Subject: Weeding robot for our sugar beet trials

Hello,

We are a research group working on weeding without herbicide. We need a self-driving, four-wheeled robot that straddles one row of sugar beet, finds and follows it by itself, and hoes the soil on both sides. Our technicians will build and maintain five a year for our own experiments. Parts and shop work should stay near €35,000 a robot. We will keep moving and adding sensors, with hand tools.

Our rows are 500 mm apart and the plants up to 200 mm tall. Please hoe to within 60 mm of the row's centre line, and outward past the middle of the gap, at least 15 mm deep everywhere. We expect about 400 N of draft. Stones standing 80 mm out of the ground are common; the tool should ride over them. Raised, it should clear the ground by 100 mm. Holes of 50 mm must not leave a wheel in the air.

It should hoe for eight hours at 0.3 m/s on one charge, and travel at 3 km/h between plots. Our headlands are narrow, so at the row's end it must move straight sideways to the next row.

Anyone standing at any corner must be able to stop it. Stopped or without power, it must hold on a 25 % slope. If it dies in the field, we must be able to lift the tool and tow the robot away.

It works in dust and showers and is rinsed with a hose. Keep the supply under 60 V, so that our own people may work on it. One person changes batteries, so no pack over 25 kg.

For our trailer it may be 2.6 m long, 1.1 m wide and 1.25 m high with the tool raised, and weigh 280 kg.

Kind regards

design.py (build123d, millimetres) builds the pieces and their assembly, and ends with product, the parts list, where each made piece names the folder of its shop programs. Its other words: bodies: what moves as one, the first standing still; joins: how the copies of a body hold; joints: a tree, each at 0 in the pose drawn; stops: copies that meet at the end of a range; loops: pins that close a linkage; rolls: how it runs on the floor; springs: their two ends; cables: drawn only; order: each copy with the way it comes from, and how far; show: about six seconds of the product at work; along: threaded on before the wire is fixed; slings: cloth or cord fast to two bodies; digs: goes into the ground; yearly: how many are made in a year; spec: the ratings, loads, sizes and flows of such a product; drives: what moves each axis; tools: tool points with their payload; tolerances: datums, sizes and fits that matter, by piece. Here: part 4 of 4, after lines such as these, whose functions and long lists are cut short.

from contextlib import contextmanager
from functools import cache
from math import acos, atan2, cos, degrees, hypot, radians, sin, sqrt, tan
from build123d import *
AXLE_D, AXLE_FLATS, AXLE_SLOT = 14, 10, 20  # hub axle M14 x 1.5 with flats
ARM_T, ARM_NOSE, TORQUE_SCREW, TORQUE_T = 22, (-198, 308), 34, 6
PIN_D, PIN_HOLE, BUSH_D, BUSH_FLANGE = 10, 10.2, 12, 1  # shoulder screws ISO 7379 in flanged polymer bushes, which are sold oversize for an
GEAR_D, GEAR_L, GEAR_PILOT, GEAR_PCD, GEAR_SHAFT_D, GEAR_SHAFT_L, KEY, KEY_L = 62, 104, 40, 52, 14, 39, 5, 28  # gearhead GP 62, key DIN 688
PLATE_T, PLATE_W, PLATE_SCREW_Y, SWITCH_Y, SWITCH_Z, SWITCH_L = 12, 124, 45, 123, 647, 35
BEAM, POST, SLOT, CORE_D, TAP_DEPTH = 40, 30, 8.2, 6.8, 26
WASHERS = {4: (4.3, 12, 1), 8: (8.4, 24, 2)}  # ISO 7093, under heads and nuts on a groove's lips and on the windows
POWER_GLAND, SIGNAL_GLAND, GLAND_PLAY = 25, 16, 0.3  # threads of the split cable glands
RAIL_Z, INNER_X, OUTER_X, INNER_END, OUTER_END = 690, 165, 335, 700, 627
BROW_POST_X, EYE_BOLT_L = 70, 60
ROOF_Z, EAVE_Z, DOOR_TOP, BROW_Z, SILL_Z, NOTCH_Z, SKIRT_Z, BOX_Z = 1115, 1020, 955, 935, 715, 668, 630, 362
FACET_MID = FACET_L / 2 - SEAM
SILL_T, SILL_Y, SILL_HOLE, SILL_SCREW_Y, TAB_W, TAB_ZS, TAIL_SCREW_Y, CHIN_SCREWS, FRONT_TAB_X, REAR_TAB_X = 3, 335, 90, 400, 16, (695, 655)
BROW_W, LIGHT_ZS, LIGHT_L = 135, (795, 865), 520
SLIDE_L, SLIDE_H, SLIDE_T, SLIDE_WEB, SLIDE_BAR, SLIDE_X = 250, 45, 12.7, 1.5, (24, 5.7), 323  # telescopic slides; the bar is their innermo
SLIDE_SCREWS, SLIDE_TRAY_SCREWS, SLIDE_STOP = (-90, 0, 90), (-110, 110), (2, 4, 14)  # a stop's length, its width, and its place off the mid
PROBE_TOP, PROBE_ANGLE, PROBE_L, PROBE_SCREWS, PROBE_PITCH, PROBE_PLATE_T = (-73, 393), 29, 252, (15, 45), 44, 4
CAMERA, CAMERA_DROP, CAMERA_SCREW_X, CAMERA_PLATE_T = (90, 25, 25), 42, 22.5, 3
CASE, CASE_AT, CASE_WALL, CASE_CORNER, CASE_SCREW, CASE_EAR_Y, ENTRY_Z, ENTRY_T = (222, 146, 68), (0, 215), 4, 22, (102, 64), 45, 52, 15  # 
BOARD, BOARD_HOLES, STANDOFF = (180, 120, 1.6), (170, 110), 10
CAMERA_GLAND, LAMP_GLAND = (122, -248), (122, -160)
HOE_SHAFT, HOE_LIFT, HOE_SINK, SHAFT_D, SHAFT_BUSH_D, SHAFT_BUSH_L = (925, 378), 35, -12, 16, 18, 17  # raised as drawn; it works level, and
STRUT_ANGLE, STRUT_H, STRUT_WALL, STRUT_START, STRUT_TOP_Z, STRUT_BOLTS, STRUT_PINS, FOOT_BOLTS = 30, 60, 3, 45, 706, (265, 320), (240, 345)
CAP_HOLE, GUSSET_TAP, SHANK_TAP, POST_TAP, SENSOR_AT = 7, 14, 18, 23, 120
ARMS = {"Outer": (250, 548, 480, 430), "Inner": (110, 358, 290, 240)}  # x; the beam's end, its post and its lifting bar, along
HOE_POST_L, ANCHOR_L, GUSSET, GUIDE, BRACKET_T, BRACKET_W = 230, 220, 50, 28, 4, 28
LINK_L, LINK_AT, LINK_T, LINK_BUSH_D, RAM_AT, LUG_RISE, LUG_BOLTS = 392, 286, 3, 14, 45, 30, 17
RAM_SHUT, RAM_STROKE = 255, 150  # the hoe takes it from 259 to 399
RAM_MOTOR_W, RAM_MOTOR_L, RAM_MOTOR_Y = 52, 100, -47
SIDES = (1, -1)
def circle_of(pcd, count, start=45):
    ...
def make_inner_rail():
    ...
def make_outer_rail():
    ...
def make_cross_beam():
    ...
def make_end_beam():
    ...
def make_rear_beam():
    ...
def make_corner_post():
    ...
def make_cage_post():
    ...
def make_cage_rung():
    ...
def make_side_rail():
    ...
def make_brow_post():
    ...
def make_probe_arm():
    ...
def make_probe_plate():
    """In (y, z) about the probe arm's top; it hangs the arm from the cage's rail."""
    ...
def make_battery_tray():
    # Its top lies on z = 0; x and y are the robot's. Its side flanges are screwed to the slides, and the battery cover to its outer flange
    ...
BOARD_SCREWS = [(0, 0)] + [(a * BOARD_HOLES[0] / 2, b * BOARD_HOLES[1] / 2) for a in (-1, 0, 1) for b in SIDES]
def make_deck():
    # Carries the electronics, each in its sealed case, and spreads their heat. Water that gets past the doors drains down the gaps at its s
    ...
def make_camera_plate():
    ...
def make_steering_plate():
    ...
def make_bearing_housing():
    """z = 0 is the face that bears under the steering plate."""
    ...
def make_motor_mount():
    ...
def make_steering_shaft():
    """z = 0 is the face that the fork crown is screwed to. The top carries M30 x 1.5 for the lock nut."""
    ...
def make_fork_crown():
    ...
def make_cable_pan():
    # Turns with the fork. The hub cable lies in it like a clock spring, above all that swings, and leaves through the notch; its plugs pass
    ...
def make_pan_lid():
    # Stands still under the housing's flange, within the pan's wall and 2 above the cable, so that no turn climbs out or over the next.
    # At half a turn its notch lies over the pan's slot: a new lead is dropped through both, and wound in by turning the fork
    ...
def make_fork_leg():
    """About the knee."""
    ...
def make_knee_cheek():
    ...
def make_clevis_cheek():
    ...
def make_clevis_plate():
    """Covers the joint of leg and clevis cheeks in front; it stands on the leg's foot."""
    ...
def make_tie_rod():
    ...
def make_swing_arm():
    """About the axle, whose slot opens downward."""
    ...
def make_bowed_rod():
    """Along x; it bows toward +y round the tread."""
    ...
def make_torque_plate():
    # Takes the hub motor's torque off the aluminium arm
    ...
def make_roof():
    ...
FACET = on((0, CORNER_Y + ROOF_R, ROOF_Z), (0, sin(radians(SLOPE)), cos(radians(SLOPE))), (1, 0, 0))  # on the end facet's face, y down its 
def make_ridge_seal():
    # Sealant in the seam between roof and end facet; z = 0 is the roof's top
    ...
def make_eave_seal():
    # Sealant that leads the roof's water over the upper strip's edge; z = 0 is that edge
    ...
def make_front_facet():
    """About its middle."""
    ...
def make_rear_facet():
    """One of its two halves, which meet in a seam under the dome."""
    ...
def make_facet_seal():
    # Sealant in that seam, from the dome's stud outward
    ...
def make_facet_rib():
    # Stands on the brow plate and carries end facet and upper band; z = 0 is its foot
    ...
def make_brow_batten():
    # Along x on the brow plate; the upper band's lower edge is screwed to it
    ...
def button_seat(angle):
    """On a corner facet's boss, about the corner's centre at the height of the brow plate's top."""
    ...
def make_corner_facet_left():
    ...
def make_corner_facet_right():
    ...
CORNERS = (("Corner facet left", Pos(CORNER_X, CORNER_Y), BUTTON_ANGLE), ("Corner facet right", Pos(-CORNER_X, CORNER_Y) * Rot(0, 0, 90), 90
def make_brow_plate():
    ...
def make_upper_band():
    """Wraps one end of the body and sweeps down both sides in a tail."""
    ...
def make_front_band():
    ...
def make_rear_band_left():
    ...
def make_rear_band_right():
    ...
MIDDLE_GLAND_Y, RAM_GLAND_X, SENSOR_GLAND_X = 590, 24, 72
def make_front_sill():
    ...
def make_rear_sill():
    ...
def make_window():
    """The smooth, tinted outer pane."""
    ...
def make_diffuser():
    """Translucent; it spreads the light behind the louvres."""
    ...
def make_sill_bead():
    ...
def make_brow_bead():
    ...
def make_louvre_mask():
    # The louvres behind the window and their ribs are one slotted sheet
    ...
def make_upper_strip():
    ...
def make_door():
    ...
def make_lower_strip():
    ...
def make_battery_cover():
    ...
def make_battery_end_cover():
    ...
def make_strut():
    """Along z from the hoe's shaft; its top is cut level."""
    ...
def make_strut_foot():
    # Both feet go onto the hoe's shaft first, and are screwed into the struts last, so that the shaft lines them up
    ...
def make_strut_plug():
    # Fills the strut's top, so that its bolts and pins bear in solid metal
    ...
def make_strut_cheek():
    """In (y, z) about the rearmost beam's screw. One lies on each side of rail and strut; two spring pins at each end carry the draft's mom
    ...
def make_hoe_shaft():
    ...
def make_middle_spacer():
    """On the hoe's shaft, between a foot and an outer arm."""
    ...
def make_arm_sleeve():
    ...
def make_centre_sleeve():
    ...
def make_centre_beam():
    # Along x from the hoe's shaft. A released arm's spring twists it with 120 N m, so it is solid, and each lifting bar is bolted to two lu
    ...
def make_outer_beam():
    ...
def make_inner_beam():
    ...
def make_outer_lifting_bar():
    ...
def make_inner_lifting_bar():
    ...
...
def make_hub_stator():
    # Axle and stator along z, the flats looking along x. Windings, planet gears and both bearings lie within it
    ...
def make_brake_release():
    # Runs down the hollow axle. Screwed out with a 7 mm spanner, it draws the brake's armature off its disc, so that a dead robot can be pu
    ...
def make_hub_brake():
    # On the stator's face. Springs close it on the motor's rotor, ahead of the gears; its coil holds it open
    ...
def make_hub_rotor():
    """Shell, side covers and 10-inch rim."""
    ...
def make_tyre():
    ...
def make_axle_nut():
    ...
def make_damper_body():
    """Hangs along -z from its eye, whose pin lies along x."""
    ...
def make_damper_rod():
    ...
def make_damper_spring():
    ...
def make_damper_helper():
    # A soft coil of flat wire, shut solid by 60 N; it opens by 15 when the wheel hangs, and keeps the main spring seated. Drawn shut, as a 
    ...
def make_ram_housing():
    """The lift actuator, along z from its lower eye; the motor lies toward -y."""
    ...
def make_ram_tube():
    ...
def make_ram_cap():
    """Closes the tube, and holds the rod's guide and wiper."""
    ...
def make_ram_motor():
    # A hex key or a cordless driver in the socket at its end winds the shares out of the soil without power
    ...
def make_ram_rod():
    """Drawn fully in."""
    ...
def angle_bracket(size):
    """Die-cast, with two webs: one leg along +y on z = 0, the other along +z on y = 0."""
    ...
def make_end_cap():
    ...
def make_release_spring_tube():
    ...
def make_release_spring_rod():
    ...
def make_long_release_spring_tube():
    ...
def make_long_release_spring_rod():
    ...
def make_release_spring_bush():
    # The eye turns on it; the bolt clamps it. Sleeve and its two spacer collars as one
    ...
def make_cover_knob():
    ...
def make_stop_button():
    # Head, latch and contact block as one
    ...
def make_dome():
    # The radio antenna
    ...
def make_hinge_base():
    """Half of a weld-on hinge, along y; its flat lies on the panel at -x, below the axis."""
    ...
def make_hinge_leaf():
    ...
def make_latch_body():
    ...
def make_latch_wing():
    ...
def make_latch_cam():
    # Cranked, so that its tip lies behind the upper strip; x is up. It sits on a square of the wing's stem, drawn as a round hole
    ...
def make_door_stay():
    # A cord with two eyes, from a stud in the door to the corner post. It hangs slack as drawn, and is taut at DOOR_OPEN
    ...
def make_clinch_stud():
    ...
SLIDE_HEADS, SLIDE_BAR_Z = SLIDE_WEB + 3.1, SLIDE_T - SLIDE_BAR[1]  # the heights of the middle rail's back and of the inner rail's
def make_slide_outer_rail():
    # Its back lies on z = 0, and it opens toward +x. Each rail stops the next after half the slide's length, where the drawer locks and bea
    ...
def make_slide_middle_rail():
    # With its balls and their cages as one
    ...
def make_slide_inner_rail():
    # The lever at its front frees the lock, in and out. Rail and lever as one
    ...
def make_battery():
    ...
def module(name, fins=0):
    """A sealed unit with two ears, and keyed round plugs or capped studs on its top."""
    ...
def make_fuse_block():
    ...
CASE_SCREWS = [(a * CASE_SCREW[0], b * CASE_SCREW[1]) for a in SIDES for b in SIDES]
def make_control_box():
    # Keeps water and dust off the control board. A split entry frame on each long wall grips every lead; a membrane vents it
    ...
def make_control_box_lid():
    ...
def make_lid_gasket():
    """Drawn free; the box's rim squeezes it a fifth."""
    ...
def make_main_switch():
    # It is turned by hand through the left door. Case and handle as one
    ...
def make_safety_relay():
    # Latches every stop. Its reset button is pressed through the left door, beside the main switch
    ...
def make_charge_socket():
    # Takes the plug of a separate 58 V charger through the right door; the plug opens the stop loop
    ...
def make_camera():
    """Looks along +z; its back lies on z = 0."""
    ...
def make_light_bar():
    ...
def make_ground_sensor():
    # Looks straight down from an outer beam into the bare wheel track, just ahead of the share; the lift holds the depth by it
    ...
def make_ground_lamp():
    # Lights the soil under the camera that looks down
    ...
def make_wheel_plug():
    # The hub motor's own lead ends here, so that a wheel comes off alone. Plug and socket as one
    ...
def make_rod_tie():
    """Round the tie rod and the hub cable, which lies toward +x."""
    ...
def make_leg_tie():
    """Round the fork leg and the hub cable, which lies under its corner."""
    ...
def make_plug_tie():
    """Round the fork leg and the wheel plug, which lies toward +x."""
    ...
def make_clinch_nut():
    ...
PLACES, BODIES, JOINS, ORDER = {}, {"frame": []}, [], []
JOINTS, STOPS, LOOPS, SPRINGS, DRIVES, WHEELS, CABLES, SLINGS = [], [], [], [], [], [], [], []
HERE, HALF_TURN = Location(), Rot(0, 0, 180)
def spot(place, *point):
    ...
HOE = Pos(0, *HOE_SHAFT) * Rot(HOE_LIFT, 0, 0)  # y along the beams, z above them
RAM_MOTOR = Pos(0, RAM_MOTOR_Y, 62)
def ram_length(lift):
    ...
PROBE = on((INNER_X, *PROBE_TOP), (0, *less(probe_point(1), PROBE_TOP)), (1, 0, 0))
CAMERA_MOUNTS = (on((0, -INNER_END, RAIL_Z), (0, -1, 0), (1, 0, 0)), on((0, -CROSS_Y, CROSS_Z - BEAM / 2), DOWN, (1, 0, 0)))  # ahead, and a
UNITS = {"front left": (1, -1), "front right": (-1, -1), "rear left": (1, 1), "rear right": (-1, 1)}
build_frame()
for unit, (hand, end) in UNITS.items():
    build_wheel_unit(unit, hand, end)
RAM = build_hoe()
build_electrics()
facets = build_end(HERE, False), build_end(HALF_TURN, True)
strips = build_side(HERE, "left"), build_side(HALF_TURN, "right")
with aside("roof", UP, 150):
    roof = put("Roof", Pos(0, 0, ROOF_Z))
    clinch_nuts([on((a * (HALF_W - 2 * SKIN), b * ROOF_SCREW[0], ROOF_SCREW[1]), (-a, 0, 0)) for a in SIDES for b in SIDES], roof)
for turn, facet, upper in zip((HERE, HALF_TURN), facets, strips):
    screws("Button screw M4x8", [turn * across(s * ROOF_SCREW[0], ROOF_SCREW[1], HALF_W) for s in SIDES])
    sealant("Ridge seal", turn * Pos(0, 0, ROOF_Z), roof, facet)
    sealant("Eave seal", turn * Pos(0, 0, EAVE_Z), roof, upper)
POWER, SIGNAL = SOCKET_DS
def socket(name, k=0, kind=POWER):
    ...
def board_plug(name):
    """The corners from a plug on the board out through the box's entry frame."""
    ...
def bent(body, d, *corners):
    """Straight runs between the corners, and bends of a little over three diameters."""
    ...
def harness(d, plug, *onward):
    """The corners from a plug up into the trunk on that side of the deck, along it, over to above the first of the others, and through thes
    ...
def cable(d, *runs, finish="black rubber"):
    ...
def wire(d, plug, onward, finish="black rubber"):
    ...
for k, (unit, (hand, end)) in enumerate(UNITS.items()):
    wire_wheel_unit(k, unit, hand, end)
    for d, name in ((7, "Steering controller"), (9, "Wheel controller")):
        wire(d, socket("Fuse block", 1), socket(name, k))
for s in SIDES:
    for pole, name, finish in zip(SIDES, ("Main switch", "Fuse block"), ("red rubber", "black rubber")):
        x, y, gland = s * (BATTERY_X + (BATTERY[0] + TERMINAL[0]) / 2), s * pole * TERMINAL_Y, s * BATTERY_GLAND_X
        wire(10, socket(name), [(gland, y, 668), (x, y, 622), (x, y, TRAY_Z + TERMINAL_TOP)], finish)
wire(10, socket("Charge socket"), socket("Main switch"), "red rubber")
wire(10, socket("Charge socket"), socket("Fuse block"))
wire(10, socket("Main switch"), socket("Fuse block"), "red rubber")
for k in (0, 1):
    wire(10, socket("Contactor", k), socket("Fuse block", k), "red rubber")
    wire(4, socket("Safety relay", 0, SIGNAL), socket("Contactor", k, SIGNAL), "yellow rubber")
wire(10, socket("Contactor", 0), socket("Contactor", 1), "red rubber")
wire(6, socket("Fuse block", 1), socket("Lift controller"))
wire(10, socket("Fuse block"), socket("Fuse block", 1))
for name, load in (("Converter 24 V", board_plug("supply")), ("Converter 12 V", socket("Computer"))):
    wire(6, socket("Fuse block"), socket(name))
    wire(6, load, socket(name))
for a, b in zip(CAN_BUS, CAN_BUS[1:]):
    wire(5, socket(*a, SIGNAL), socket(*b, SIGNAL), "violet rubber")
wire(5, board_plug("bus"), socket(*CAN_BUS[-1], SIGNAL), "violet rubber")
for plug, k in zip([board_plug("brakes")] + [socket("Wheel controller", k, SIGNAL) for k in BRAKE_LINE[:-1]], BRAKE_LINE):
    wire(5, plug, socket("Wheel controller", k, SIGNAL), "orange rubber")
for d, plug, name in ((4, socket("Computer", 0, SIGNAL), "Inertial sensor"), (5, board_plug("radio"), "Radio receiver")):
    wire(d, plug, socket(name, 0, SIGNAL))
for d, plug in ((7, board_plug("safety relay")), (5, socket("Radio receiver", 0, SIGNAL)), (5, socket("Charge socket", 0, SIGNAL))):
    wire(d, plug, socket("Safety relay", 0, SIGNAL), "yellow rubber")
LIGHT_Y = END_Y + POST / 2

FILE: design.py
for mount, corners in zip(CAMERA_MOUNTS, ([(0, -MIDDLE_GLAND_Y, 635), (85, -MIDDLE_GLAND_Y - 30, 635)], [(*CAMERA_GLAND, 615)])):
    wire(5, socket("Computer", 0, SIGNAL), corners + [spot(mount, x, -CAMERA_DROP, CAMERA_PLATE_T + CAMERA[2] / 2) for x in (85, CAMERA[0] / 2)])
DOME_TAIL = [spot(FACET, x, FACET_MID, z) for x, z in ((50, -28), (0, -28), (0, -14))]
wire(4, socket("Radio receiver", 0, SIGNAL), [(50, MIDDLE_GLAND_Y, DOME_TAIL[0][2] - 20), *DOME_TAIL])
wire(5, board_plug("lamp"), [(*LAMP_GLAND, 600), spot(PROBE, -45, 0, 0), *[spot(PROBE, -x, 0, PROBE_L + 18) for x in (45, 17)]])
for s, name in zip(SIDES, ("left", "right")):
    gland, arm = (s * SENSOR_GLAND_X, MIDDLE_GLAND_Y), HOE * Pos(s * ARMS["Outer"][0], 0, -POST / 2 - 18)
    strut = [spot(Pos(s * INNER_X, *HOE_SHAFT) * Rot(STRUT_ANGLE, 0, 0), 0, -STRUT_H / 2 - 3, z) for z in (210, 80)]
    loop = [["frame", [s * 205, 862, 340], [s * 0.5, 0.3, -0.8]]]
    cable(5, harness(5, board_plug(f"{name} sensor"), (*gland, 610), (gland[0], 740, 610), *strut), loop, bent(f"outer {name} hoe arm", 5, *[spot(arm, 0, y, 0) for y in (-25, SENSOR_AT - 12)]))
for end, name in zip(SIDES, ("rear light", "front light")):
    low, high = LIGHT_ZS
    wire(5, board_plug(name), [(end * 30, end * (LIGHT_Y - 45), low), (end * 30, end * LIGHT_Y, low)])
    cable(5, bent("frame", 5, *[(-end * 30, end * (LIGHT_Y - back), z) for back, z in ((0, low), (35, low), (35, high), (0, high))]))
for d, kind, x in ((6, POWER, RAM_GLAND_X), (5, SIGNAL, -RAM_GLAND_X)):
    loop = [["frame", [x, MIDDLE_GLAND_Y + 150, 480], [0, 1, 0]]]
    cable(d, harness(d, socket("Lift controller", 0, kind), (x, MIDDLE_GLAND_Y, 600)), loop, bent("ram", d, *[spot(RAM * RAM_MOTOR, x / 2, -y, 20) for y in (60, RAM_MOTOR_W / 2)]))

BUTTONS = [end * at * Pos(0, 0, BROW_Z + SILL_T) * button_seat(angle) for end in (HERE, HALF_TURN) for _, at, angle in CORNERS]


def button_tail(seat, side):
    """From a stop button's terminals into the room under the roof."""
    x, y, z = spot(seat, side * 4, 0, -70)
    return [spot(seat, side * 4, 0, -48), (x, y, z), (0.85 * x, 0.8 * y + 4 * side, z + 20)]


for a, b in zip(BUTTONS, BUTTONS[1:]):
    cable(4, bent("frame", 4, *button_tail(a, 1), *button_tail(b, -1)[::-1]))
for seat, side in ((BUTTONS[0], -1), (BUTTONS[-1], 1)):
    wire(4, socket("Safety relay", 0, SIGNAL), button_tail(seat, side)[::-1])


def copies(piece, shape):
    return [place * shape for place in PLACES[piece]]


if __name__ == "__main__":
    assembly = Compound(children=[
        *copies("Cross beam", make_cross_beam()),  # Cross beam
        *copies("Inner rail", make_inner_rail()),  # Inner rail
        *copies("Outer rail", make_outer_rail()),  # Outer rail
        *copies("Cage post", make_cage_post()),  # Cage post
        *copies("Large washer M8", ring(*WASHERS[8])),  # Large washer M8
        *copies("Cap screw M8x100, nylon patch", screw("ISO4762", 8, 100)),  # Cap screw M8x100, nylon patch
        *copies("Cap screw M8x100", screw("ISO4762", 8, 100)),  # Cap screw M8x100
        *copies("Lock nut M8", lock_nut(8)),  # Lock nut M8
        *copies("Cage rung", make_cage_rung()),  # Cage rung
        *copies("Button screw M8x50, nylon patch", screw("ISO7380", 8, 50)),  # Button screw M8x50, nylon patch
        *copies("Corner post", make_corner_post()),  # Corner post
        *copies("Button screw M8x40, nylon patch", screw("ISO7380", 8, 40)),  # Button screw M8x40, nylon patch
        *copies("Side rail", make_side_rail()),  # Side rail
        *copies("End beam", make_end_beam()),  # End beam
        *copies("Button screw M8x60, nylon patch", screw("ISO7380", 8, 60)),  # Button screw M8x60, nylon patch
        *copies("Rear beam", make_rear_beam()),  # Rear beam
        *copies("Strut cheek", make_strut_cheek()),  # Strut cheek
        *copies("Cap screw M8x65", screw("ISO4762", 8, 65)),  # Cap screw M8x65
        *copies("Cap screw M8x70, nylon patch", screw("ISO4762", 8, 70)),  # Cap screw M8x70, nylon patch
        *copies("Spring pin", make_spring_pin()),  # Spring pin
        *copies("Strut", make_strut()),  # Strut
        *copies("Strut plug", make_strut_plug()),  # Strut plug
        *copies("Strut foot", make_strut_foot()),  # Strut foot
        *copies("Button screw M6x50", screw("ISO7380", 6, 50)),  # Button screw M6x50
        *copies("Lock nut M6", lock_nut(6)),  # Lock nut M6
        *copies("Jib root", make_jib_root()),  # Jib root
        *copies("Jib cheek", make_jib_cheek()),  # Jib cheek
        *copies("Cap screw M6x55", screw("ISO4762", 6, 55)),  # Cap screw M6x55
        *copies("Hammer nut 40 M6", hammer_nut(BEAM, 6)),  # Hammer nut 40 M6
        *copies("Steering plate", make_steering_plate()),  # Steering plate
        *copies("Cap screw M6x20, nylon patch", screw("ISO4762", 6, 20)),  # Cap screw M6x20, nylon patch
        *copies("Zero switch", make_zero_switch()),  # Zero switch
        *copies("Switch nut", hexagon(17, 4, 12)),  # Switch nut
        *copies("Bearing housing", make_bearing_housing()),  # Bearing housing
        *copies("Bearing cup", make_bearing_cup()),  # Bearing cup
        *copies("Bearing cone", make_bearing_cone()),  # Bearing cone
        *copies("Shaft seal", make_shaft_seal()),  # Shaft seal
        *copies("Pan lid", make_pan_lid()),  # Pan lid
        *copies("Steering shaft", make_steering_shaft()),  # Steering shaft
        *copies("Wear sleeve", make_wear_sleeve()),  # Wear sleeve
        *copies("Shaft plug", make_shaft_plug()),  # Shaft plug
        *copies("Shaft nut", make_shaft_nut()),  # Shaft nut
        *copies("Grease nipple", make_grease_nipple()),  # Grease nipple
        *copies("Gearhead", make_gearhead()),  # Gearhead
        *copies("Gearhead shaft", make_gearhead_shaft()),  # Gearhead shaft
        *copies("Steering motor", make_steering_motor()),  # Steering motor
        *copies("Steering encoder", make_steering_encoder()),  # Steering encoder
        *copies("Key", make_key()),  # Key
        *copies("Motor mount", make_motor_mount()),  # Motor mount
        *copies("Cap screw M5x16, nylon patch", screw("ISO4762", 5, 16)),  # Cap screw M5x16, nylon patch
        *copies("Cap screw M5x40, nylon patch", screw("ISO4762", 5, 40)),  # Cap screw M5x40, nylon patch
        *copies("Fork crown", make_fork_crown()),  # Fork crown
        *copies("Fork leg", make_fork_leg()),  # Fork leg
        *copies("Knee cheek", make_knee_cheek()),  # Knee cheek
        *copies("Clevis cheek", make_clevis_cheek()),  # Clevis cheek
        *copies("Clevis plate", make_clevis_plate()),  # Clevis plate
        *copies("Tie rod", make_tie_rod()),  # Tie rod
        *copies("Cable pan", make_cable_pan()),  # Cable pan
        *copies("Countersunk screw M5x16, nylon patch", screw("ISO10642", 5, 16)),  # Countersunk screw M5x16, nylon patch
        *copies("Button screw M6x30", screw("ISO7380", 6, 30)),  # Button screw M6x30
        *copies("Cap screw M8x35, nylon patch", screw("ISO4762", 8, 35)),  # Cap screw M8x35, nylon patch
        *copies("Bowed rod", make_bowed_rod()),  # Bowed rod
        *copies("Swing arm", make_swing_arm()),  # Swing arm
        *copies("Pivot bush", flanged_bush(PIN_D, BUSH_D, 10)),  # Pivot bush
        *copies("Shoulder screw 10x35", shoulder_screw(35)),  # Shoulder screw 10x35
        *copies("Damper body", make_damper_body()),  # Damper body
        *copies("Damper rod", make_damper_rod()),  # Damper rod
        *copies("Damper spring", make_damper_spring()),  # Damper spring
        *copies("Damper helper", make_damper_helper()),  # Damper helper
        *copies("Hub stator", make_hub_stator()),  # Hub stator
        *copies("Hub brake", make_hub_brake()),  # Hub brake
        *copies("Brake release", make_brake_release()),  # Brake release
        *copies("Hub rotor", make_hub_rotor()),  # Hub rotor
        *copies("Tyre", make_tyre()),  # Tyre
        *copies("Torque plate", make_torque_plate()),  # Torque plate
        *copies("Axle nut", make_axle_nut()),  # Axle nut
        *copies("Wheel plug", make_wheel_plug()),  # Wheel plug
        *copies("Rod tie", make_rod_tie()),  # Rod tie
        *copies("Leg tie", make_leg_tie()),  # Leg tie
        *copies("Plug tie", make_plug_tie()),  # Plug tie
        *copies("Centre beam", make_centre_beam()),  # Centre beam
        *copies("Centre sleeve", make_centre_sleeve()),  # Centre sleeve
        *copies("Shaft bush", flanged_bush(SHAFT_D, SHAFT_BUSH_D, SHAFT_BUSH_L)),  # Shaft bush
        *copies("Link bush", flanged_bush(PIN_D, LINK_BUSH_D, 15)),  # Link bush
        *copies("Outer lifting bar", make_outer_lifting_bar()),  # Outer lifting bar
        *copies("Button screw M8x80", screw("ISO7380", 8, 80)),  # Button screw M8x80
        *copies("Anchor post", make_anchor_post()),  # Anchor post
        *copies("Hammer nut 30 M6", hammer_nut(POST, 6)),  # Hammer nut 30 M6
        *copies("Guide bracket", angle_bracket(GUIDE)),  # Guide bracket
        *copies("Button screw M6x10, nylon patch", screw("ISO7380", 6, 10)),  # Button screw M6x10, nylon patch
        *copies("End cap", make_end_cap()),  # End cap
        *copies("Inner lifting bar", make_inner_lifting_bar()),  # Inner lifting bar
        *copies("Ram lug", make_ram_lug()),  # Ram lug
        *copies("Inner beam", make_inner_beam()),  # Inner beam
        *copies("Arm sleeve", make_arm_sleeve()),  # Arm sleeve
        *copies("Hoe post", make_hoe_post()),  # Hoe post
        *copies("Gusset", angle_bracket(GUSSET)),  # Gusset
        *copies("Shank", make_shank()),  # Shank
        *copies("Inner share", make_inner_share()),  # Inner share
        *copies("Share bolt M6x25", screw("ISO10642", 6, 25)),  # Share bolt M6x25
        *copies("Button screw M6x16, nylon patch", screw("ISO7380", 6, 16)),  # Button screw M6x16, nylon patch
        *copies("Button screw M6x25, nylon patch", screw("ISO7380", 6, 25)),  # Button screw M6x25, nylon patch
        *copies("Outer beam", make_outer_beam()),  # Outer beam
        *copies("Outer share", make_outer_share()),  # Outer share
        *copies("Middle spacer", make_middle_spacer()),  # Middle spacer
        *copies("Hoe shaft", make_hoe_shaft()),  # Hoe shaft
        *copies("Button screw M8x16, nylon patch", screw("ISO7380", 8, 16)),  # Button screw M8x16, nylon patch
        *copies("Release spring tube", make_release_spring_tube()),  # Release spring tube
        *copies("Release spring rod", make_release_spring_rod()),  # Release spring rod
        *copies("Release spring bush", make_release_spring_bush()),  # Release spring bush
        *copies("Long release spring tube", make_long_release_spring_tube()),  # Long release spring tube
        *copies("Long release spring rod", make_long_release_spring_rod()),  # Long release spring rod
        *copies("Long release spring bush", make_release_spring_bush()),  # Long release spring bush
        *copies("Ram housing", make_ram_housing()),  # Ram housing
        *copies("Ram motor", make_ram_motor()),  # Ram motor
        *copies("Ram tube", make_ram_tube()),  # Ram tube
        *copies("Ram cap", make_ram_cap()),  # Ram cap
        *copies("Ram rod", make_ram_rod()),  # Ram rod
        *copies("Shoulder screw 10x40", shoulder_screw(40)),  # Shoulder screw 10x40
        *copies("Jib", make_jib()),  # Jib
        *copies("Shoulder screw 10x45", shoulder_screw(45)),  # Shoulder screw 10x45
        *copies("Lift link", make_lift_link()),  # Lift link
        *copies("Hammer nut 30 M5", hammer_nut(POST, 5)),  # Hammer nut 30 M5
        *copies("Slide outer rail", make_slide_outer_rail()),  # Slide outer rail
        *copies("Slide middle rail", make_slide_middle_rail()),  # Slide middle rail
        *copies("Slide inner rail", make_slide_inner_rail()),  # Slide inner rail
        *copies("Battery tray", make_battery_tray()),  # Battery tray
        *copies("Clinch nut M4", make_clinch_nut()),  # Clinch nut M4
        *copies("Battery", make_battery()),  # Battery
        *copies("Button screw M6x16", screw("ISO7380", 6, 16)),  # Button screw M6x16
        *copies("Button screw M5x10, nylon patch", screw("ISO7380", 5, 10)),  # Button screw M5x10, nylon patch
        *copies("Probe arm", make_probe_arm()),  # Probe arm
        *copies("Ground lamp", make_ground_lamp()),  # Ground lamp
        *copies("Probe plate", make_probe_plate()),  # Probe plate
        *copies("Ground sensor", make_ground_sensor()),  # Ground sensor
        *copies("Camera plate", make_camera_plate()),  # Camera plate
        *copies("Camera", make_camera()),  # Camera
        *copies("Button screw M4x8, nylon patch", screw("ISO7380", 4, 8)),  # Button screw M4x8, nylon patch
        *copies("Button screw M6x12, nylon patch", screw("ISO7380", 6, 12)),  # Button screw M6x12, nylon patch
        *copies("Deck", make_deck()),  # Deck
        *copies("Cable gland M16", cable_gland(SIGNAL_GLAND, 6.1, 22)),  # Cable gland M16
        *copies("Cable gland M25", cable_gland(POWER_GLAND, 10.1, 32)),  # Cable gland M25
        *copies("Panel nut M25", hexagon(32, 5, 25)),  # Panel nut M25
        *copies("Panel nut M16", hexagon(22, 4, 16)),  # Panel nut M16
        *copies("Computer", module("Computer", 16)),  # Computer
        *copies("Steering controller", module("Steering controller")),  # Steering controller
        *copies("Wheel controller", module("Wheel controller", 8)),  # Wheel controller
        *copies("Lift controller", module("Lift controller")),  # Lift controller
        *copies("Main switch", make_main_switch()),  # Main switch
        *copies("Safety relay", make_safety_relay()),  # Safety relay
        *copies("Charge socket", make_charge_socket()),  # Charge socket
        *copies("Contactor", module("Contactor")),  # Contactor
        *copies("Fuse block", make_fuse_block()),  # Fuse block
        *copies("Converter 24 V", module("Converter 24 V", 7)),  # Converter 24 V
        *copies("Converter 12 V", module("Converter 12 V", 7)),  # Converter 12 V
        *copies("Radio receiver", module("Radio receiver")),  # Radio receiver
        *copies("Inertial sensor", module("Inertial sensor")),  # Inertial sensor
        *copies("Control box", make_control_box()),  # Control box
        *copies("Control board", make_control_board()),  # Control board
        *copies("Cap screw M3x6, nylon patch", screw("ISO4762", 3, 6)),  # Cap screw M3x6, nylon patch
        *copies("Control box lid", make_control_box_lid()),  # Control box lid
        *copies("Lid gasket", make_lid_gasket()),  # Lid gasket
        *copies("Button screw M4x12, nylon patch", screw("ISO7380", 4, 12)),  # Button screw M4x12, nylon patch
        *copies("Rear sill", make_rear_sill()),  # Rear sill
        *copies("Sill collar", make_sill_collar()),  # Sill collar
        *copies("Brow post", make_brow_post()),  # Brow post
        *copies("Eye bolt M8x60, nylon patch", make_eye_bolt()),  # Eye bolt M8x60, nylon patch
        *copies("Light bar", make_light_bar()),  # Light bar
        *copies("Button screw M5x8, nylon patch", screw("ISO7380", 5, 8)),  # Button screw M5x8, nylon patch
        *copies("Louvre mask", make_louvre_mask()),  # Louvre mask
        *copies("Diffuser", make_diffuser()),  # Diffuser
        *copies("Sill bead", make_sill_bead()),  # Sill bead
        *copies("Window", make_window()),  # Window
        *copies("Brow plate", make_brow_plate()),  # Brow plate
        *copies("Corner facet left", make_corner_facet_left()),  # Corner facet left
        *copies("Stop button", make_stop_button()),  # Stop button
        *copies("Panel nut M22", hexagon(27, 4, 22)),  # Panel nut M22
        *copies("Corner facet right", make_corner_facet_right()),  # Corner facet right
        *copies("Brow batten", make_brow_batten()),  # Brow batten
        *copies("Facet rib", make_facet_rib()),  # Facet rib
        *copies("Brow bead", make_brow_bead()),  # Brow bead
        *copies("Tapping screw 3.5x13", screw("TAPPING", 3.5, 13)),  # Tapping screw 3.5x13
        *copies("Upper band", make_upper_band()),  # Upper band
        *copies("Button screw M4x16", screw("ISO7380", 4, 16)),  # Button screw M4x16
        *copies("Large washer M4", ring(*WASHERS[4])),  # Large washer M4
        *copies("Lock nut M4", lock_nut(4)),  # Lock nut M4
        *copies("Rear band left", make_rear_band_left()),  # Rear band left
        *copies("Rear band right", make_rear_band_right()),  # Rear band right
        *copies("Rear facet", make_rear_facet()),  # Rear facet
        *copies("Dome", make_dome()),  # Dome
        *copies("Facet seal", make_facet_seal()),  # Facet seal
        *copies("Front sill", make_front_sill()),  # Front sill
        *copies("Front band", make_front_band()),  # Front band
        *copies("Front facet", make_front_facet()),  # Front facet
        *copies("Roof", make_roof()),  # Roof
        *copies("Ridge seal", make_ridge_seal()),  # Ridge seal
        *copies("Battery end cover", make_battery_end_cover()),  # Battery end cover
        *copies("Cover knob", make_cover_knob()),  # Cover knob
        *copies("Battery cover", make_battery_cover()),  # Battery cover
        *copies("Lower strip", make_lower_strip()),  # Lower strip
        *copies("Hinge base", make_hinge_base()),  # Hinge base
        *copies("Hinge leaf", make_hinge_leaf()),  # Hinge leaf
        *copies("Door", make_door()),  # Door
        *copies("Clinch stud M4", make_clinch_stud()),  # Clinch stud M4
        *copies("Door stay", make_door_stay()),  # Door stay
        *copies("Latch body", make_latch_body()),  # Latch body
        *copies("Latch wing", make_latch_wing()),  # Latch wing
        *copies("Latch cam", make_latch_cam()),  # Latch cam
        *copies("Button screw M5x12, nylon patch", screw("ISO7380", 5, 12)),  # Button screw M5x12, nylon patch
        *copies("Upper strip", make_upper_strip()),  # Upper strip
        *copies("Eave seal", make_eave_seal()),  # Eave seal
    ])


def made(folder, material, finish="aluminium"):
    return {"folder": folder, "material": material, "finish": finish}


def standard(name):
    return {"bought": name, "finish": "stainless steel"}


def unit(name, material, finish, grams, *threads):
    return {"bought": name, "material": material, "finish": finish, "grams": grams, **({"threads": list(threads)} if threads else {})}


def nut_thread(d, pitch, start, end, x=0, y=0):
    return {"male": False, "d": d, "pitch": pitch, "from": [x, y, start], "to": [x, y, end]}


def stud_thread(d, pitch, start, end):
    return {**nut_thread(d, pitch, start, end), "male": True}


EXTRUDED, MACHINED, SHEET = "aluminium 6063-T6", "aluminium 6061-T6", "aluminium 5052-H32"
STEERING_DRIVE = "DC motor RE 50, 48 V 200 W, IP54, with planetary gearbox GP 62, 139:1, and sealed multi-turn absolute encoder"
HUB_WHEEL = "geared hub motor 48 V 500 W, two-stage planetary 10:1 without freewheel, with spring-applied brake 4 N m, 24 V 12 W, and its hand release, Hall encoder, 10-inch rim and knobbly tyre 4.00-10"
BEARING = "taper roller bearing 32006, 30 x 55 x 17"
DAMPER = "coil-over damper, 215 between eyes, stroke 35, 140 N/mm, with helper spring and preload collar"
GAS_SPRING = "gas traction spring 10/28, stroke 115, 500 N, 600 N when out, damped at both ends, with bushed eyes"
LONG_GAS_SPRING = "gas traction spring 10/28, stroke 150, 350 N, 420 N when out, damped at both ends, with bushed eyes"
SLIDE = "telescopic ball-bearing slide 45 x 250, full extension, locks in and out, stainless, 70 kg a pair"
SEALANT = "neutral-cure silicone adhesive and sealant, from a cartridge"
RAM_UNIT = f"electric linear actuator 48 V 5 A, 3500 N, holds 6000 N, 25 mm/s, stroke {RAM_STROKE}, with end switches, potentiometer and hand crank socket, IP66"
HINGE = "weld-on hinge 70, aluminium, fixed pin"
LATCH = "quarter-turn latch with wing knob and detent"

product = {
    "name": "Agricultural weeding field robot",
    "yearly": 5,
    "pieces": {
        "Cross beam": made("cross_beam", EXTRUDED),
        "Inner rail": made("inner_rail", EXTRUDED),
        "Outer rail": made("outer_rail", EXTRUDED),
        "Cage post": made("cage_post", EXTRUDED),
        "Large washer M8": unit("large washer ISO 7093 M8, stainless", "stainless steel 304", "stainless steel", 6),
        "Cap screw M8x100, nylon patch": standard("ISO4762 M8x100"),
        "Cap screw M8x100": standard("ISO4762 M8x100"),
        "Lock nut M8": standard("ISO7040 M8"),
        "Cage rung": made("cage_rung", EXTRUDED),
        "Button screw M8x50, nylon patch": standard("ISO7380 M8x50"),
        "Corner post": made("corner_post", EXTRUDED),
        "Button screw M8x40, nylon patch": standard("ISO7380 M8x40"),
        "Side rail": made("side_rail", EXTRUDED),
        "End beam": made("end_beam", EXTRUDED),
        "Button screw M8x60, nylon patch": standard("ISO7380 M8x60"),
        "Rear beam": made("rear_beam", EXTRUDED),
        "Strut cheek": made("strut_cheek", MACHINED),
        "Cap screw M8x65": standard("ISO4762 M8x65"),
        "Cap screw M8x70, nylon patch": standard("ISO4762 M8x70"),
        "Spring pin": unit("slotted spring pin ISO 8752 8 x 50, heavy duty, 42.76 kN, zinc flake", "spring steel", "zinc steel", 11),
        "Strut": made("strut", EXTRUDED),
        "Strut plug": made("strut_plug", MACHINED),
        "Strut foot": made("strut_foot", MACHINED),
        "Button screw M6x50": standard("ISO7380 M6x50"),
        "Lock nut M6": standard("ISO7040 M6"),
        "Jib root": made("jib_root", MACHINED),
        "Jib cheek": made("jib_cheek", MACHINED),
        "Cap screw M6x55": standard("ISO4762 M6x55"),
        "Hammer nut 40 M6": unit("hammer nut for profile 40, slot 8, M6, steel", "mild steel", "zinc steel", 4.6, nut_thread(6, 1, 2.2, -5)),
        "Steering plate": made("steering_plate", MACHINED),
        "Cap screw M6x20, nylon patch": standard("ISO4762 M6x20"),
        "Zero switch": unit("inductive proximity switch M12 x 1, 10 to 30 V, 4 mm, IP67", "brass", "nickel", 25, stud_thread(12, 1, SWITCH_L, 3)),
        "Switch nut": unit("lock nut M12 x 1 for a proximity switch", "brass", "nickel", 4, nut_thread(12, 1, 0, 4)),
        "Bearing housing": made("bearing_housing", MACHINED),
        "Bearing cup": unit(BEARING, "bearing steel 100Cr6", "ground steel", 56),
        "Bearing cone": unit(BEARING, "bearing steel 100Cr6", "ground steel", 114),
        "Shaft seal": unit("radial shaft seal 40 x 62 x 7, type AS with dust lip, NBR", "rubber NBR", "black rubber", 27),
        "Pan lid": made("pan_lid", "PETG", "#5a5659 plastic"),
        "Steering shaft": made("steering_shaft", "alloy steel 42CrMo4", "zinc steel"),
        "Wear sleeve": unit("thin-walled shaft wear sleeve 40 x 9, hard stainless steel, ground without lead", "stainless steel", "ground steel", 3),
        "Shaft plug": unit("sealing plug for a hole of 20, EPDM", "rubber EPDM", "black rubber", 2),
        "Shaft nut": unit("self-locking bearing nut KM 6, M30 x 1.5", "steel C45", "blackened steel", 42, nut_thread(30, 1.5, 0, 7)),
        "Grease nipple": unit("grease nipple M6, DIN 71412 A, straight, stainless", "stainless steel 304", "stainless steel", 3, stud_thread(6, 1, 0, -5.5)),
        "Gearhead": unit(STEERING_DRIVE, "steel", "steel", 1450, *[nut_thread(5, 0.8, 0, 12, x, y) for x, y in circle_of(GEAR_PCD, 4)]),
        "Gearhead shaft": unit(STEERING_DRIVE, "steel", "ground steel", 90),
        "Steering motor": unit(STEERING_DRIVE, "steel", "black paint", 1100),
        "Steering encoder": unit(STEERING_DRIVE, "PBT-GF30", "black plastic", 30),
        "Key": unit("parallel key DIN 6885 A 5 x 5 x 28", "steel C45", "steel", 4),
        "Motor mount": made("motor_mount", MACHINED),
        "Cap screw M5x16, nylon patch": standard("ISO4762 M5x16"),
        "Cap screw M5x40, nylon patch": standard("ISO4762 M5x40"),
        "Fork crown": made("fork_crown", MACHINED),
        "Fork leg": made("fork_leg", MACHINED),
        "Knee cheek": made("knee_cheek", MACHINED),
        "Clevis cheek": made("clevis_cheek", MACHINED),
        "Clevis plate": made("clevis_plate", MACHINED),
        "Tie rod": made("tie_rod", MACHINED),
        "Cable pan": made("cable_pan", "PETG", "#5a5659 plastic"),
        "Countersunk screw M5x16, nylon patch": standard("ISO10642 M5x16"),
        "Button screw M6x30": standard("ISO7380 M6x30"),
        "Cap screw M8x35, nylon patch": standard("ISO4762 M8x35"),
        "Bowed rod": made("bowed_rod", MACHINED),
        "Swing arm": made("swing_arm", MACHINED),
        "Pivot bush": unit("flanged polymer bush 10 x 12 x 10", "acetal (POM)", "dark grey plastic", 1),
        "Shoulder screw 10x35": unit("shoulder screw ISO 7379 10 x 35, M8, stainless", "stainless steel 304", "stainless steel", 36, stud_thread(8, 1.25, -35, -48)),
        "Damper body": unit(DAMPER, "aluminium 6061-T6", "black paint", 190),
        "Damper rod": unit(DAMPER, "steel", "dark grey paint", 190),
        "Damper spring": unit(DAMPER, "spring steel", "black paint", 590),
        "Damper helper": unit(DAMPER, "spring steel", "black paint", 50),
        "Hub stator": unit(HUB_WHEEL, "steel", "zinc steel", 3600, *[stud_thread(AXLE_D, 1.5, s * (HUB_SEAT + ARM_T), s * AXLE_END) for s in SIDES]),
        "Hub brake": unit(HUB_WHEEL, "steel", "blackened steel", 700),
        "Brake release": unit(HUB_WHEEL, "stainless steel", "stainless steel", 13),
        "Hub rotor": unit(HUB_WHEEL, "aluminium A356", "black paint", 3400),
        "Tyre": unit(HUB_WHEEL, "rubber NR", "#3a3431 rubber", 3000),
        "Torque plate": made("torque_plate", "stainless steel 304", "stainless steel"),
        "Axle nut": unit("flange nut M14 x 1.5, self-locking", "steel", "zinc steel", 28, nut_thread(AXLE_D, 1.5, 0, 12)),
        "Wheel plug": unit("keyed cable plug and socket, 3 poles of 30 A and 7 of 2 A, IP67", "PA6-GF30", "black plastic", 35),
        "Rod tie": unit("cable tie 4.8 x 120, UV-proof, cut short", "PA6", "black plastic", 0.6),
        "Leg tie": unit("cable tie 4.8 x 160, UV-proof, cut short", "PA6", "black plastic", 0.9),
        "Plug tie": unit("cable tie 4.8 x 160, UV-proof, cut short", "PA6", "black plastic", 1),
        "Centre beam": made("centre_beam", MACHINED),
        "Centre sleeve": made("centre_sleeve", MACHINED),
        "Shaft bush": unit("flanged polymer bush 16 x 18 x 17", "acetal (POM)", "dark grey plastic", 1),
        "Link bush": unit("flanged polymer bush 10 x 14 x 15", "acetal (POM)", "dark grey plastic", 1),
        "Outer lifting bar": made("outer_lifting_bar", EXTRUDED),
        "Button screw M8x80": standard("ISO7380 M8x80"),
        "Anchor post": made("anchor_post", EXTRUDED),
        "Hammer nut 30 M6": unit("hammer nut for profile 30, slot 8, M6, steel", "mild steel", "zinc steel", 3.3, nut_thread(6, 1, 1.6, -4.2)),
        "Guide bracket": unit("angle bracket 28 x 28 for profile 30", "aluminium A380", "grey paint", 18),
        "Button screw M6x10, nylon patch": standard("ISO7380 M6x10"),
        "End cap": unit("end cap for profile 30 x 30", "PA6", "black plastic", 3),
        "Inner lifting bar": made("inner_lifting_bar", EXTRUDED),
        "Ram lug": made("ram_lug", MACHINED),
        "Inner beam": made("inner_beam", MACHINED),
        "Arm sleeve": made("arm_sleeve", MACHINED),
        "Hoe post": made("hoe_post", MACHINED),
        "Gusset": unit("angle bracket 50 x 50 for profile 30", "aluminium A380", "aluminium", 45),
        "Shank": made("shank", "wear steel 450 HB", "black paint"),
        "Inner share": made("inner_share", "wear steel 450 HB", "#6e665e paint"),
        "Share bolt M6x25": standard("ISO10642 M6x25"),
        "Button screw M6x16, nylon patch": standard("ISO7380 M6x16"),
        "Button screw M6x25, nylon patch": standard("ISO7380 M6x25"),
        "Outer beam": made("outer_beam", MACHINED),
        "Outer share": made("outer_share", "wear steel 450 HB", "#6e665e paint"),
        "Middle spacer": made("middle_spacer", MACHINED),
        "Hoe shaft": made("hoe_shaft", "stainless steel 420", "stainless steel"),
        "Button screw M8x16, nylon patch": standard("ISO7380 M8x16"),
        "Release spring tube": unit(GAS_SPRING, "steel", "black paint", 260),
        "Release spring rod": unit(GAS_SPRING, "stainless steel", "chrome", 140),
        "Release spring bush": unit(GAS_SPRING, "stainless steel", "stainless steel", 25),
        "Long release spring tube": unit(LONG_GAS_SPRING, "steel", "black paint", 310),
        "Long release spring rod": unit(LONG_GAS_SPRING, "stainless steel", "chrome", 150),
        "Long release spring bush": unit(LONG_GAS_SPRING, "stainless steel", "stainless steel", 25),
        "Ram housing": unit(RAM_UNIT, "aluminium", "black paint", 900),
        "Ram motor": unit(RAM_UNIT, "steel", "black paint", 1100),
        "Ram tube": unit(RAM_UNIT, "aluminium", "aluminium", 200),
        "Ram cap": unit(RAM_UNIT, "PA6-GF30", "black plastic", 14),
        "Ram rod": unit(RAM_UNIT, "stainless steel", "chrome", 400),
        "Shoulder screw 10x40": unit("shoulder screw ISO 7379 10 x 40, M8, stainless", "stainless steel 304", "stainless steel", 39, stud_thread(8, 1.25, -40, -53)),
        "Jib": made("jib", MACHINED),
        "Shoulder screw 10x45": unit("shoulder screw ISO 7379 10 x 45, M8, stainless", "stainless steel 304", "stainless steel", 42, stud_thread(8, 1.25, -45, -58)),
        "Lift link": made("lift_link", SHEET),
        "Hammer nut 30 M5": unit("hammer nut for profile 30, slot 8, M5, steel", "mild steel", "zinc steel", 3.6, nut_thread(5, 0.8, 1.6, -4.2)),
        "Slide outer rail": unit(SLIDE, "stainless steel", "stainless steel", 150),
        "Slide middle rail": unit(SLIDE, "stainless steel", "stainless steel", 200),
        "Slide inner rail": unit(SLIDE, "stainless steel", "stainless steel", 250, *[nut_thread(5, 0.8, SLIDE_T, SLIDE_BAR_Z, x) for x in SLIDE_TRAY_SCREWS]),
        "Battery tray": made("battery_tray", SHEET),
        "Clinch nut M4": standard("CLINCH M4"),
        "Battery": unit("LiFePO4 battery 48 V 40 Ah with fuse 80 A, management board, protection and thermistors, IP67", "ABS", "#d8b020 plastic", 20000),
        "Button screw M6x16": standard("ISO7380 M6x16"),
        "Button screw M5x10, nylon patch": standard("ISO7380 M5x10"),
        "Probe arm": made("probe_arm", EXTRUDED),
        "Ground lamp": unit("white LED spot lamp 24 V 7 W with M8 stud, IP67", "aluminium", "white paint", 70, stud_thread(8, 1.25, 0, -16)),
        "Probe plate": made("probe_plate", SHEET),
        "Ground sensor": unit("ultrasonic distance sensor 24 V, 60 to 800 mm, with M8 stud, IP67", "PBT-GF30", "black plastic", 35, stud_thread(8, 1.25, 0, -16)),
        "Camera plate": made("camera_plate", SHEET),
        "Camera": unit("colour and depth camera, USB 3, 5 V 3 W, IP65", "aluminium", "dark grey paint", 75, *[nut_thread(4, 0.7, 0, 7, s * CAMERA_SCREW_X) for s in SIDES]),
        "Button screw M4x8, nylon patch": standard("ISO7380 M4x8"),
        "Button screw M6x12, nylon patch": standard("ISO7380 M6x12"),
        "Deck": made("deck", SHEET),
        "Cable gland M16": unit("split cable gland M16 x 1.5, IP66", "PA6", "black plastic", 7, stud_thread(SIGNAL_GLAND, 1.5, 0, -12)),
        "Cable gland M25": unit("split cable gland M25 x 1.5, IP66", "PA6", "black plastic", 14, stud_thread(POWER_GLAND, 1.5, 0, -12)),
        "Panel nut M25": unit("panel nut M25 x 1.5", "PA6", "black plastic", 3, nut_thread(25, 1.5, 0, 5)),
        "Panel nut M16": unit("panel nut M16 x 1.5", "brass", "nickel", 6, nut_thread(16, 1.5, 0, 4)),
        "Computer": unit("fanless industrial computer 12 V 65 W with CAN, IP67", "aluminium", "dark grey paint", 2400),
        "Steering controller": unit("position controller for a DC motor 48 V 8 A, 15 A peak, CAN, IP67", "aluminium", "black paint", 260),
        "Wheel controller": unit("brushless motor controller 48 V 30 A, CAN, IP67", "aluminium", "aluminium", 400),
        "Lift controller": unit("solid-state controller for a linear actuator 48 V 10 A, with ramps, current limit and potentiometer input, CAN, IP67", "aluminium", "black paint", 220),
        "Main switch": unit("battery main switch 48 V 150 A, rotary, with detent, IP67", "PA6-GF30", "red plastic", 380),
        "Safety relay": unit("two-channel safety relay 24 V 3 W, PL d, with monitored reset button, contactor feedback and three 6 A contacts, in a case, IP67", "PC", "yellow plastic", 450),
        "Charge socket": unit("charge socket 58 V 20 A with cap, fuse 25 A and two interlock contacts, IP67", "PA6-GF30", "blue plastic", 200),
        "Contactor": unit("sealed main contactor 48 V 150 A with precharge and mirror contact, coil 24 V 3 W with fast clamp", "PA6-GF30", "black plastic", 400),
        "Fuse block": unit("fuse block and busbar 48 V 150 A with fuses of 10 and 25 A, IP67", "PA6-GF30", "red plastic", 720),
        "Converter 24 V": unit("DC converter 48 V to 24 V 10 A, IP67", "aluminium", "aluminium", 300),
        "Converter 12 V": unit("DC converter 48 V to 12 V 10 A, IP67", "aluminium", "aluminium", 300),
        "Radio receiver": unit("safety radio control receiver 2.4 GHz 24 V, with two stop contacts that open on stop or lost link, IP67", "ABS", "black plastic", 180),
        "Inertial sensor": unit("inertial sensor, USB 5 V, IP67", "aluminium", "orange paint", 55),
        "Control box": unit("die-cast box 222 x 146 x 68 with ears, two split cable entry frames and a vent, IP66", "aluminium A380", "grey paint", 1050,
                            *[nut_thread(3, 0.5, CASE_WALL + STANDOFF, CASE_WALL, x, y) for x, y in BOARD_SCREWS], *[nut_thread(4, 0.7, CASE[2], CASE[2] - 12, x, y) for x, y in CASE_SCREWS]),
        "Control board": made("control_board", "FR4", "green"),
        "Cap screw M3x6, nylon patch": standard("ISO4762 M3x6"),
        "Control box lid": unit("lid for a die-cast box 222 x 146", "aluminium A380", "grey paint", 340),
        "Lid gasket": unit("gasket for the lid of a die-cast box 222 x 146, silicone", "silicone", "black rubber", 3),
        "Button screw M4x12, nylon patch": standard("ISO7380 M4x12"),
        "Rear sill": made("rear_sill", SHEET, "#3c3c40 paint"),
        "Sill collar": unit("V-ring VA 85, EPDM", "rubber EPDM", "black rubber", 12),
        "Brow post": made("brow_post", EXTRUDED),
        "Eye bolt M8x60, nylon patch": unit("eye bolt M8 x 60, eye as DIN 580, long shank, 140 kg, stainless", "stainless steel 304", "stainless steel", 66, stud_thread(8, 1.25, 0, -EYE_BOLT_L)),
        "Light bar": unit("LED light bar, blue and red, 24 V 10 W, IP67", "aluminium", "#5060ff plastic", 160),
        "Button screw M5x8, nylon patch": standard("ISO7380 M5x8"),
        "Louvre mask": made("louvre_mask", "PC", "#1c1c24 plastic"),
        "Diffuser": made("diffuser", "PC", "#5563c4 plastic"),
        "Sill bead": unit(SEALANT, "silicone", "black rubber", 19),
        "Window": made("window", "PC", "#5a5e8c clear"),
        "Brow plate": made("brow_plate", SHEET, "#3c3c40 paint"),
        "Corner facet left": made("corner_facet_left", "ASA", "yellow plastic"),
        "Stop button": unit("low red stop button 22 mm, latching, 24 V 3 A, two break contacts, IP67", "PA6", "red plastic", 40, stud_thread(22, 1, 0, -20)),
        "Panel nut M22": unit("panel nut M22 x 1", "brass", "nickel", 8, nut_thread(22, 1, 0, 4)),
        "Corner facet right": made("corner_facet_right", "ASA", "yellow plastic"),
        "Brow batten": made("brow_batten", EXTRUDED),
        "Facet rib": made("facet_rib", "PETG", "#5a5659 plastic"),
        "Brow bead": unit(SEALANT, "silicone", "black rubber", 15),
        "Tapping screw 3.5x13": standard("TAPPING 3.5x13"),
        "Upper band": made("upper_band", SHEET),
        "Button screw M4x16": standard("ISO7380 M4x16"),
        "Large washer M4": unit("large washer ISO 7093 M4, stainless", "stainless steel 304", "stainless steel", 0.8),
        "Lock nut M4": standard("ISO10511 M4"),
        "Rear band left": made("rear_band_left", SHEET),
        "Rear band right": made("rear_band_right", SHEET),
        "Rear facet": made("rear_facet", SHEET, "white paint"),
        "Dome": unit("dome antenna 2.4 GHz with M16 stud", "ASA", "#2a2a2e plastic", 220, stud_thread(16, 1.5, 0, -14)),

        "Facet seal": unit(SEALANT, "silicone", "grey rubber", 0.5),
        "Front sill": made("front_sill", SHEET, "#3c3c40 paint"),
        "Front band": made("front_band", SHEET),
        "Front facet": made("front_facet", SHEET, "white paint"),
        "Roof": made("roof", SHEET, "white paint"),
        "Ridge seal": unit(SEALANT, "silicone", "grey rubber", 1.3),
        "Battery end cover": made("battery_end_cover", SHEET),
        "Cover knob": unit("knurled knob screw M6 x 8", "PA6", "black plastic", 16, stud_thread(6, 1, 0, -8)),
        "Battery cover": made("battery_cover", SHEET),
        "Lower strip": made("lower_strip", SHEET),
        "Hinge base": unit(HINGE, "aluminium 6061-T6", "aluminium", 7),
        "Hinge leaf": unit(HINGE, "aluminium 6061-T6", "aluminium", 5),
        "Door": made("door", SHEET),
        "Clinch stud M4": standard("STUD M4x12"),
        "Door stay": unit("lanyard of braided polyester cord 2 x 325, 900 N, with two crimped eyes", "polyester cord", "black plastic", 3),
        "Latch body": unit(LATCH, "PA6-GF30", "black plastic", 12, stud_thread(22, 1, 0, -18)),
        "Latch wing": unit(LATCH, "PA6-GF30", "black plastic", 18, nut_thread(5, 0.8, -18.1, -6)),
        "Latch cam": unit("cranked cam for a quarter-turn latch", "mild steel", "zinc steel", 20),
        "Button screw M5x12, nylon patch": standard("ISO7380 M5x12"),
        "Upper strip": made("upper_strip", SHEET),
        "Eave seal": unit(SEALANT, "silicone", "grey rubber", 6),
    },
    "bodies": BODIES,
    "joins": JOINS,
    "joints": JOINTS,
    "stops": STOPS,
    "loops": LOOPS,
    "springs": SPRINGS,
    "slings": SLINGS,
    "drives": DRIVES,
    "rolls": {"along": [0, -1, 0], "wheels": WHEELS},
    "digs": [f"{piece}-{k + 1}" for piece in ("Inner share", "Outer share", "Shank", "Share bolt M6x25") for k in range(len(PLACES[piece]))],
    "tools": [{"on": "Outer share-1", "at": spot(HOE * Pos(ARMS["Outer"][0], ARMS["Outer"][2] + POST / 2, 0) * SOLE, 0, -100, 0), "payload_kg": 5}],  # soil and weeds that hang on a share
    "cables": CABLES,
    "order": ORDER,
    "show": [{"move": {"ram": round(ram_length(0) - ram_length(HOE_LIFT), 1)}, "seconds": 1.2},
             {"move": {"roll": 500}, "light": True, "seconds": 1.2},
             {"move": {"roll": 620, "outer left spring stroke": 130}, "light": True, "seconds": 0.4},
             {"move": {"roll": 740, "outer left spring stroke": 0}, "light": True, "seconds": 0.4},
             {"move": {"ram": 0}, "seconds": 1},
             {"move": {f"{unit} steering": 90 for unit in UNITS}, "seconds": 1.2},
             {"move": {f"{unit} steering": 0 for unit in UNITS}, "seconds": 1}],
    "tolerances": {"together": [["Strut cheek", piece] for piece in ("Inner rail", "Strut", "Strut plug")] + [["Strut", "Strut plug"]]},  # the spring pins' holes
    "spec": {"grams": 225000, "volts": 48, "watts": 470, "run_hours": 8, "use": "vehicle, outdoor"},
}
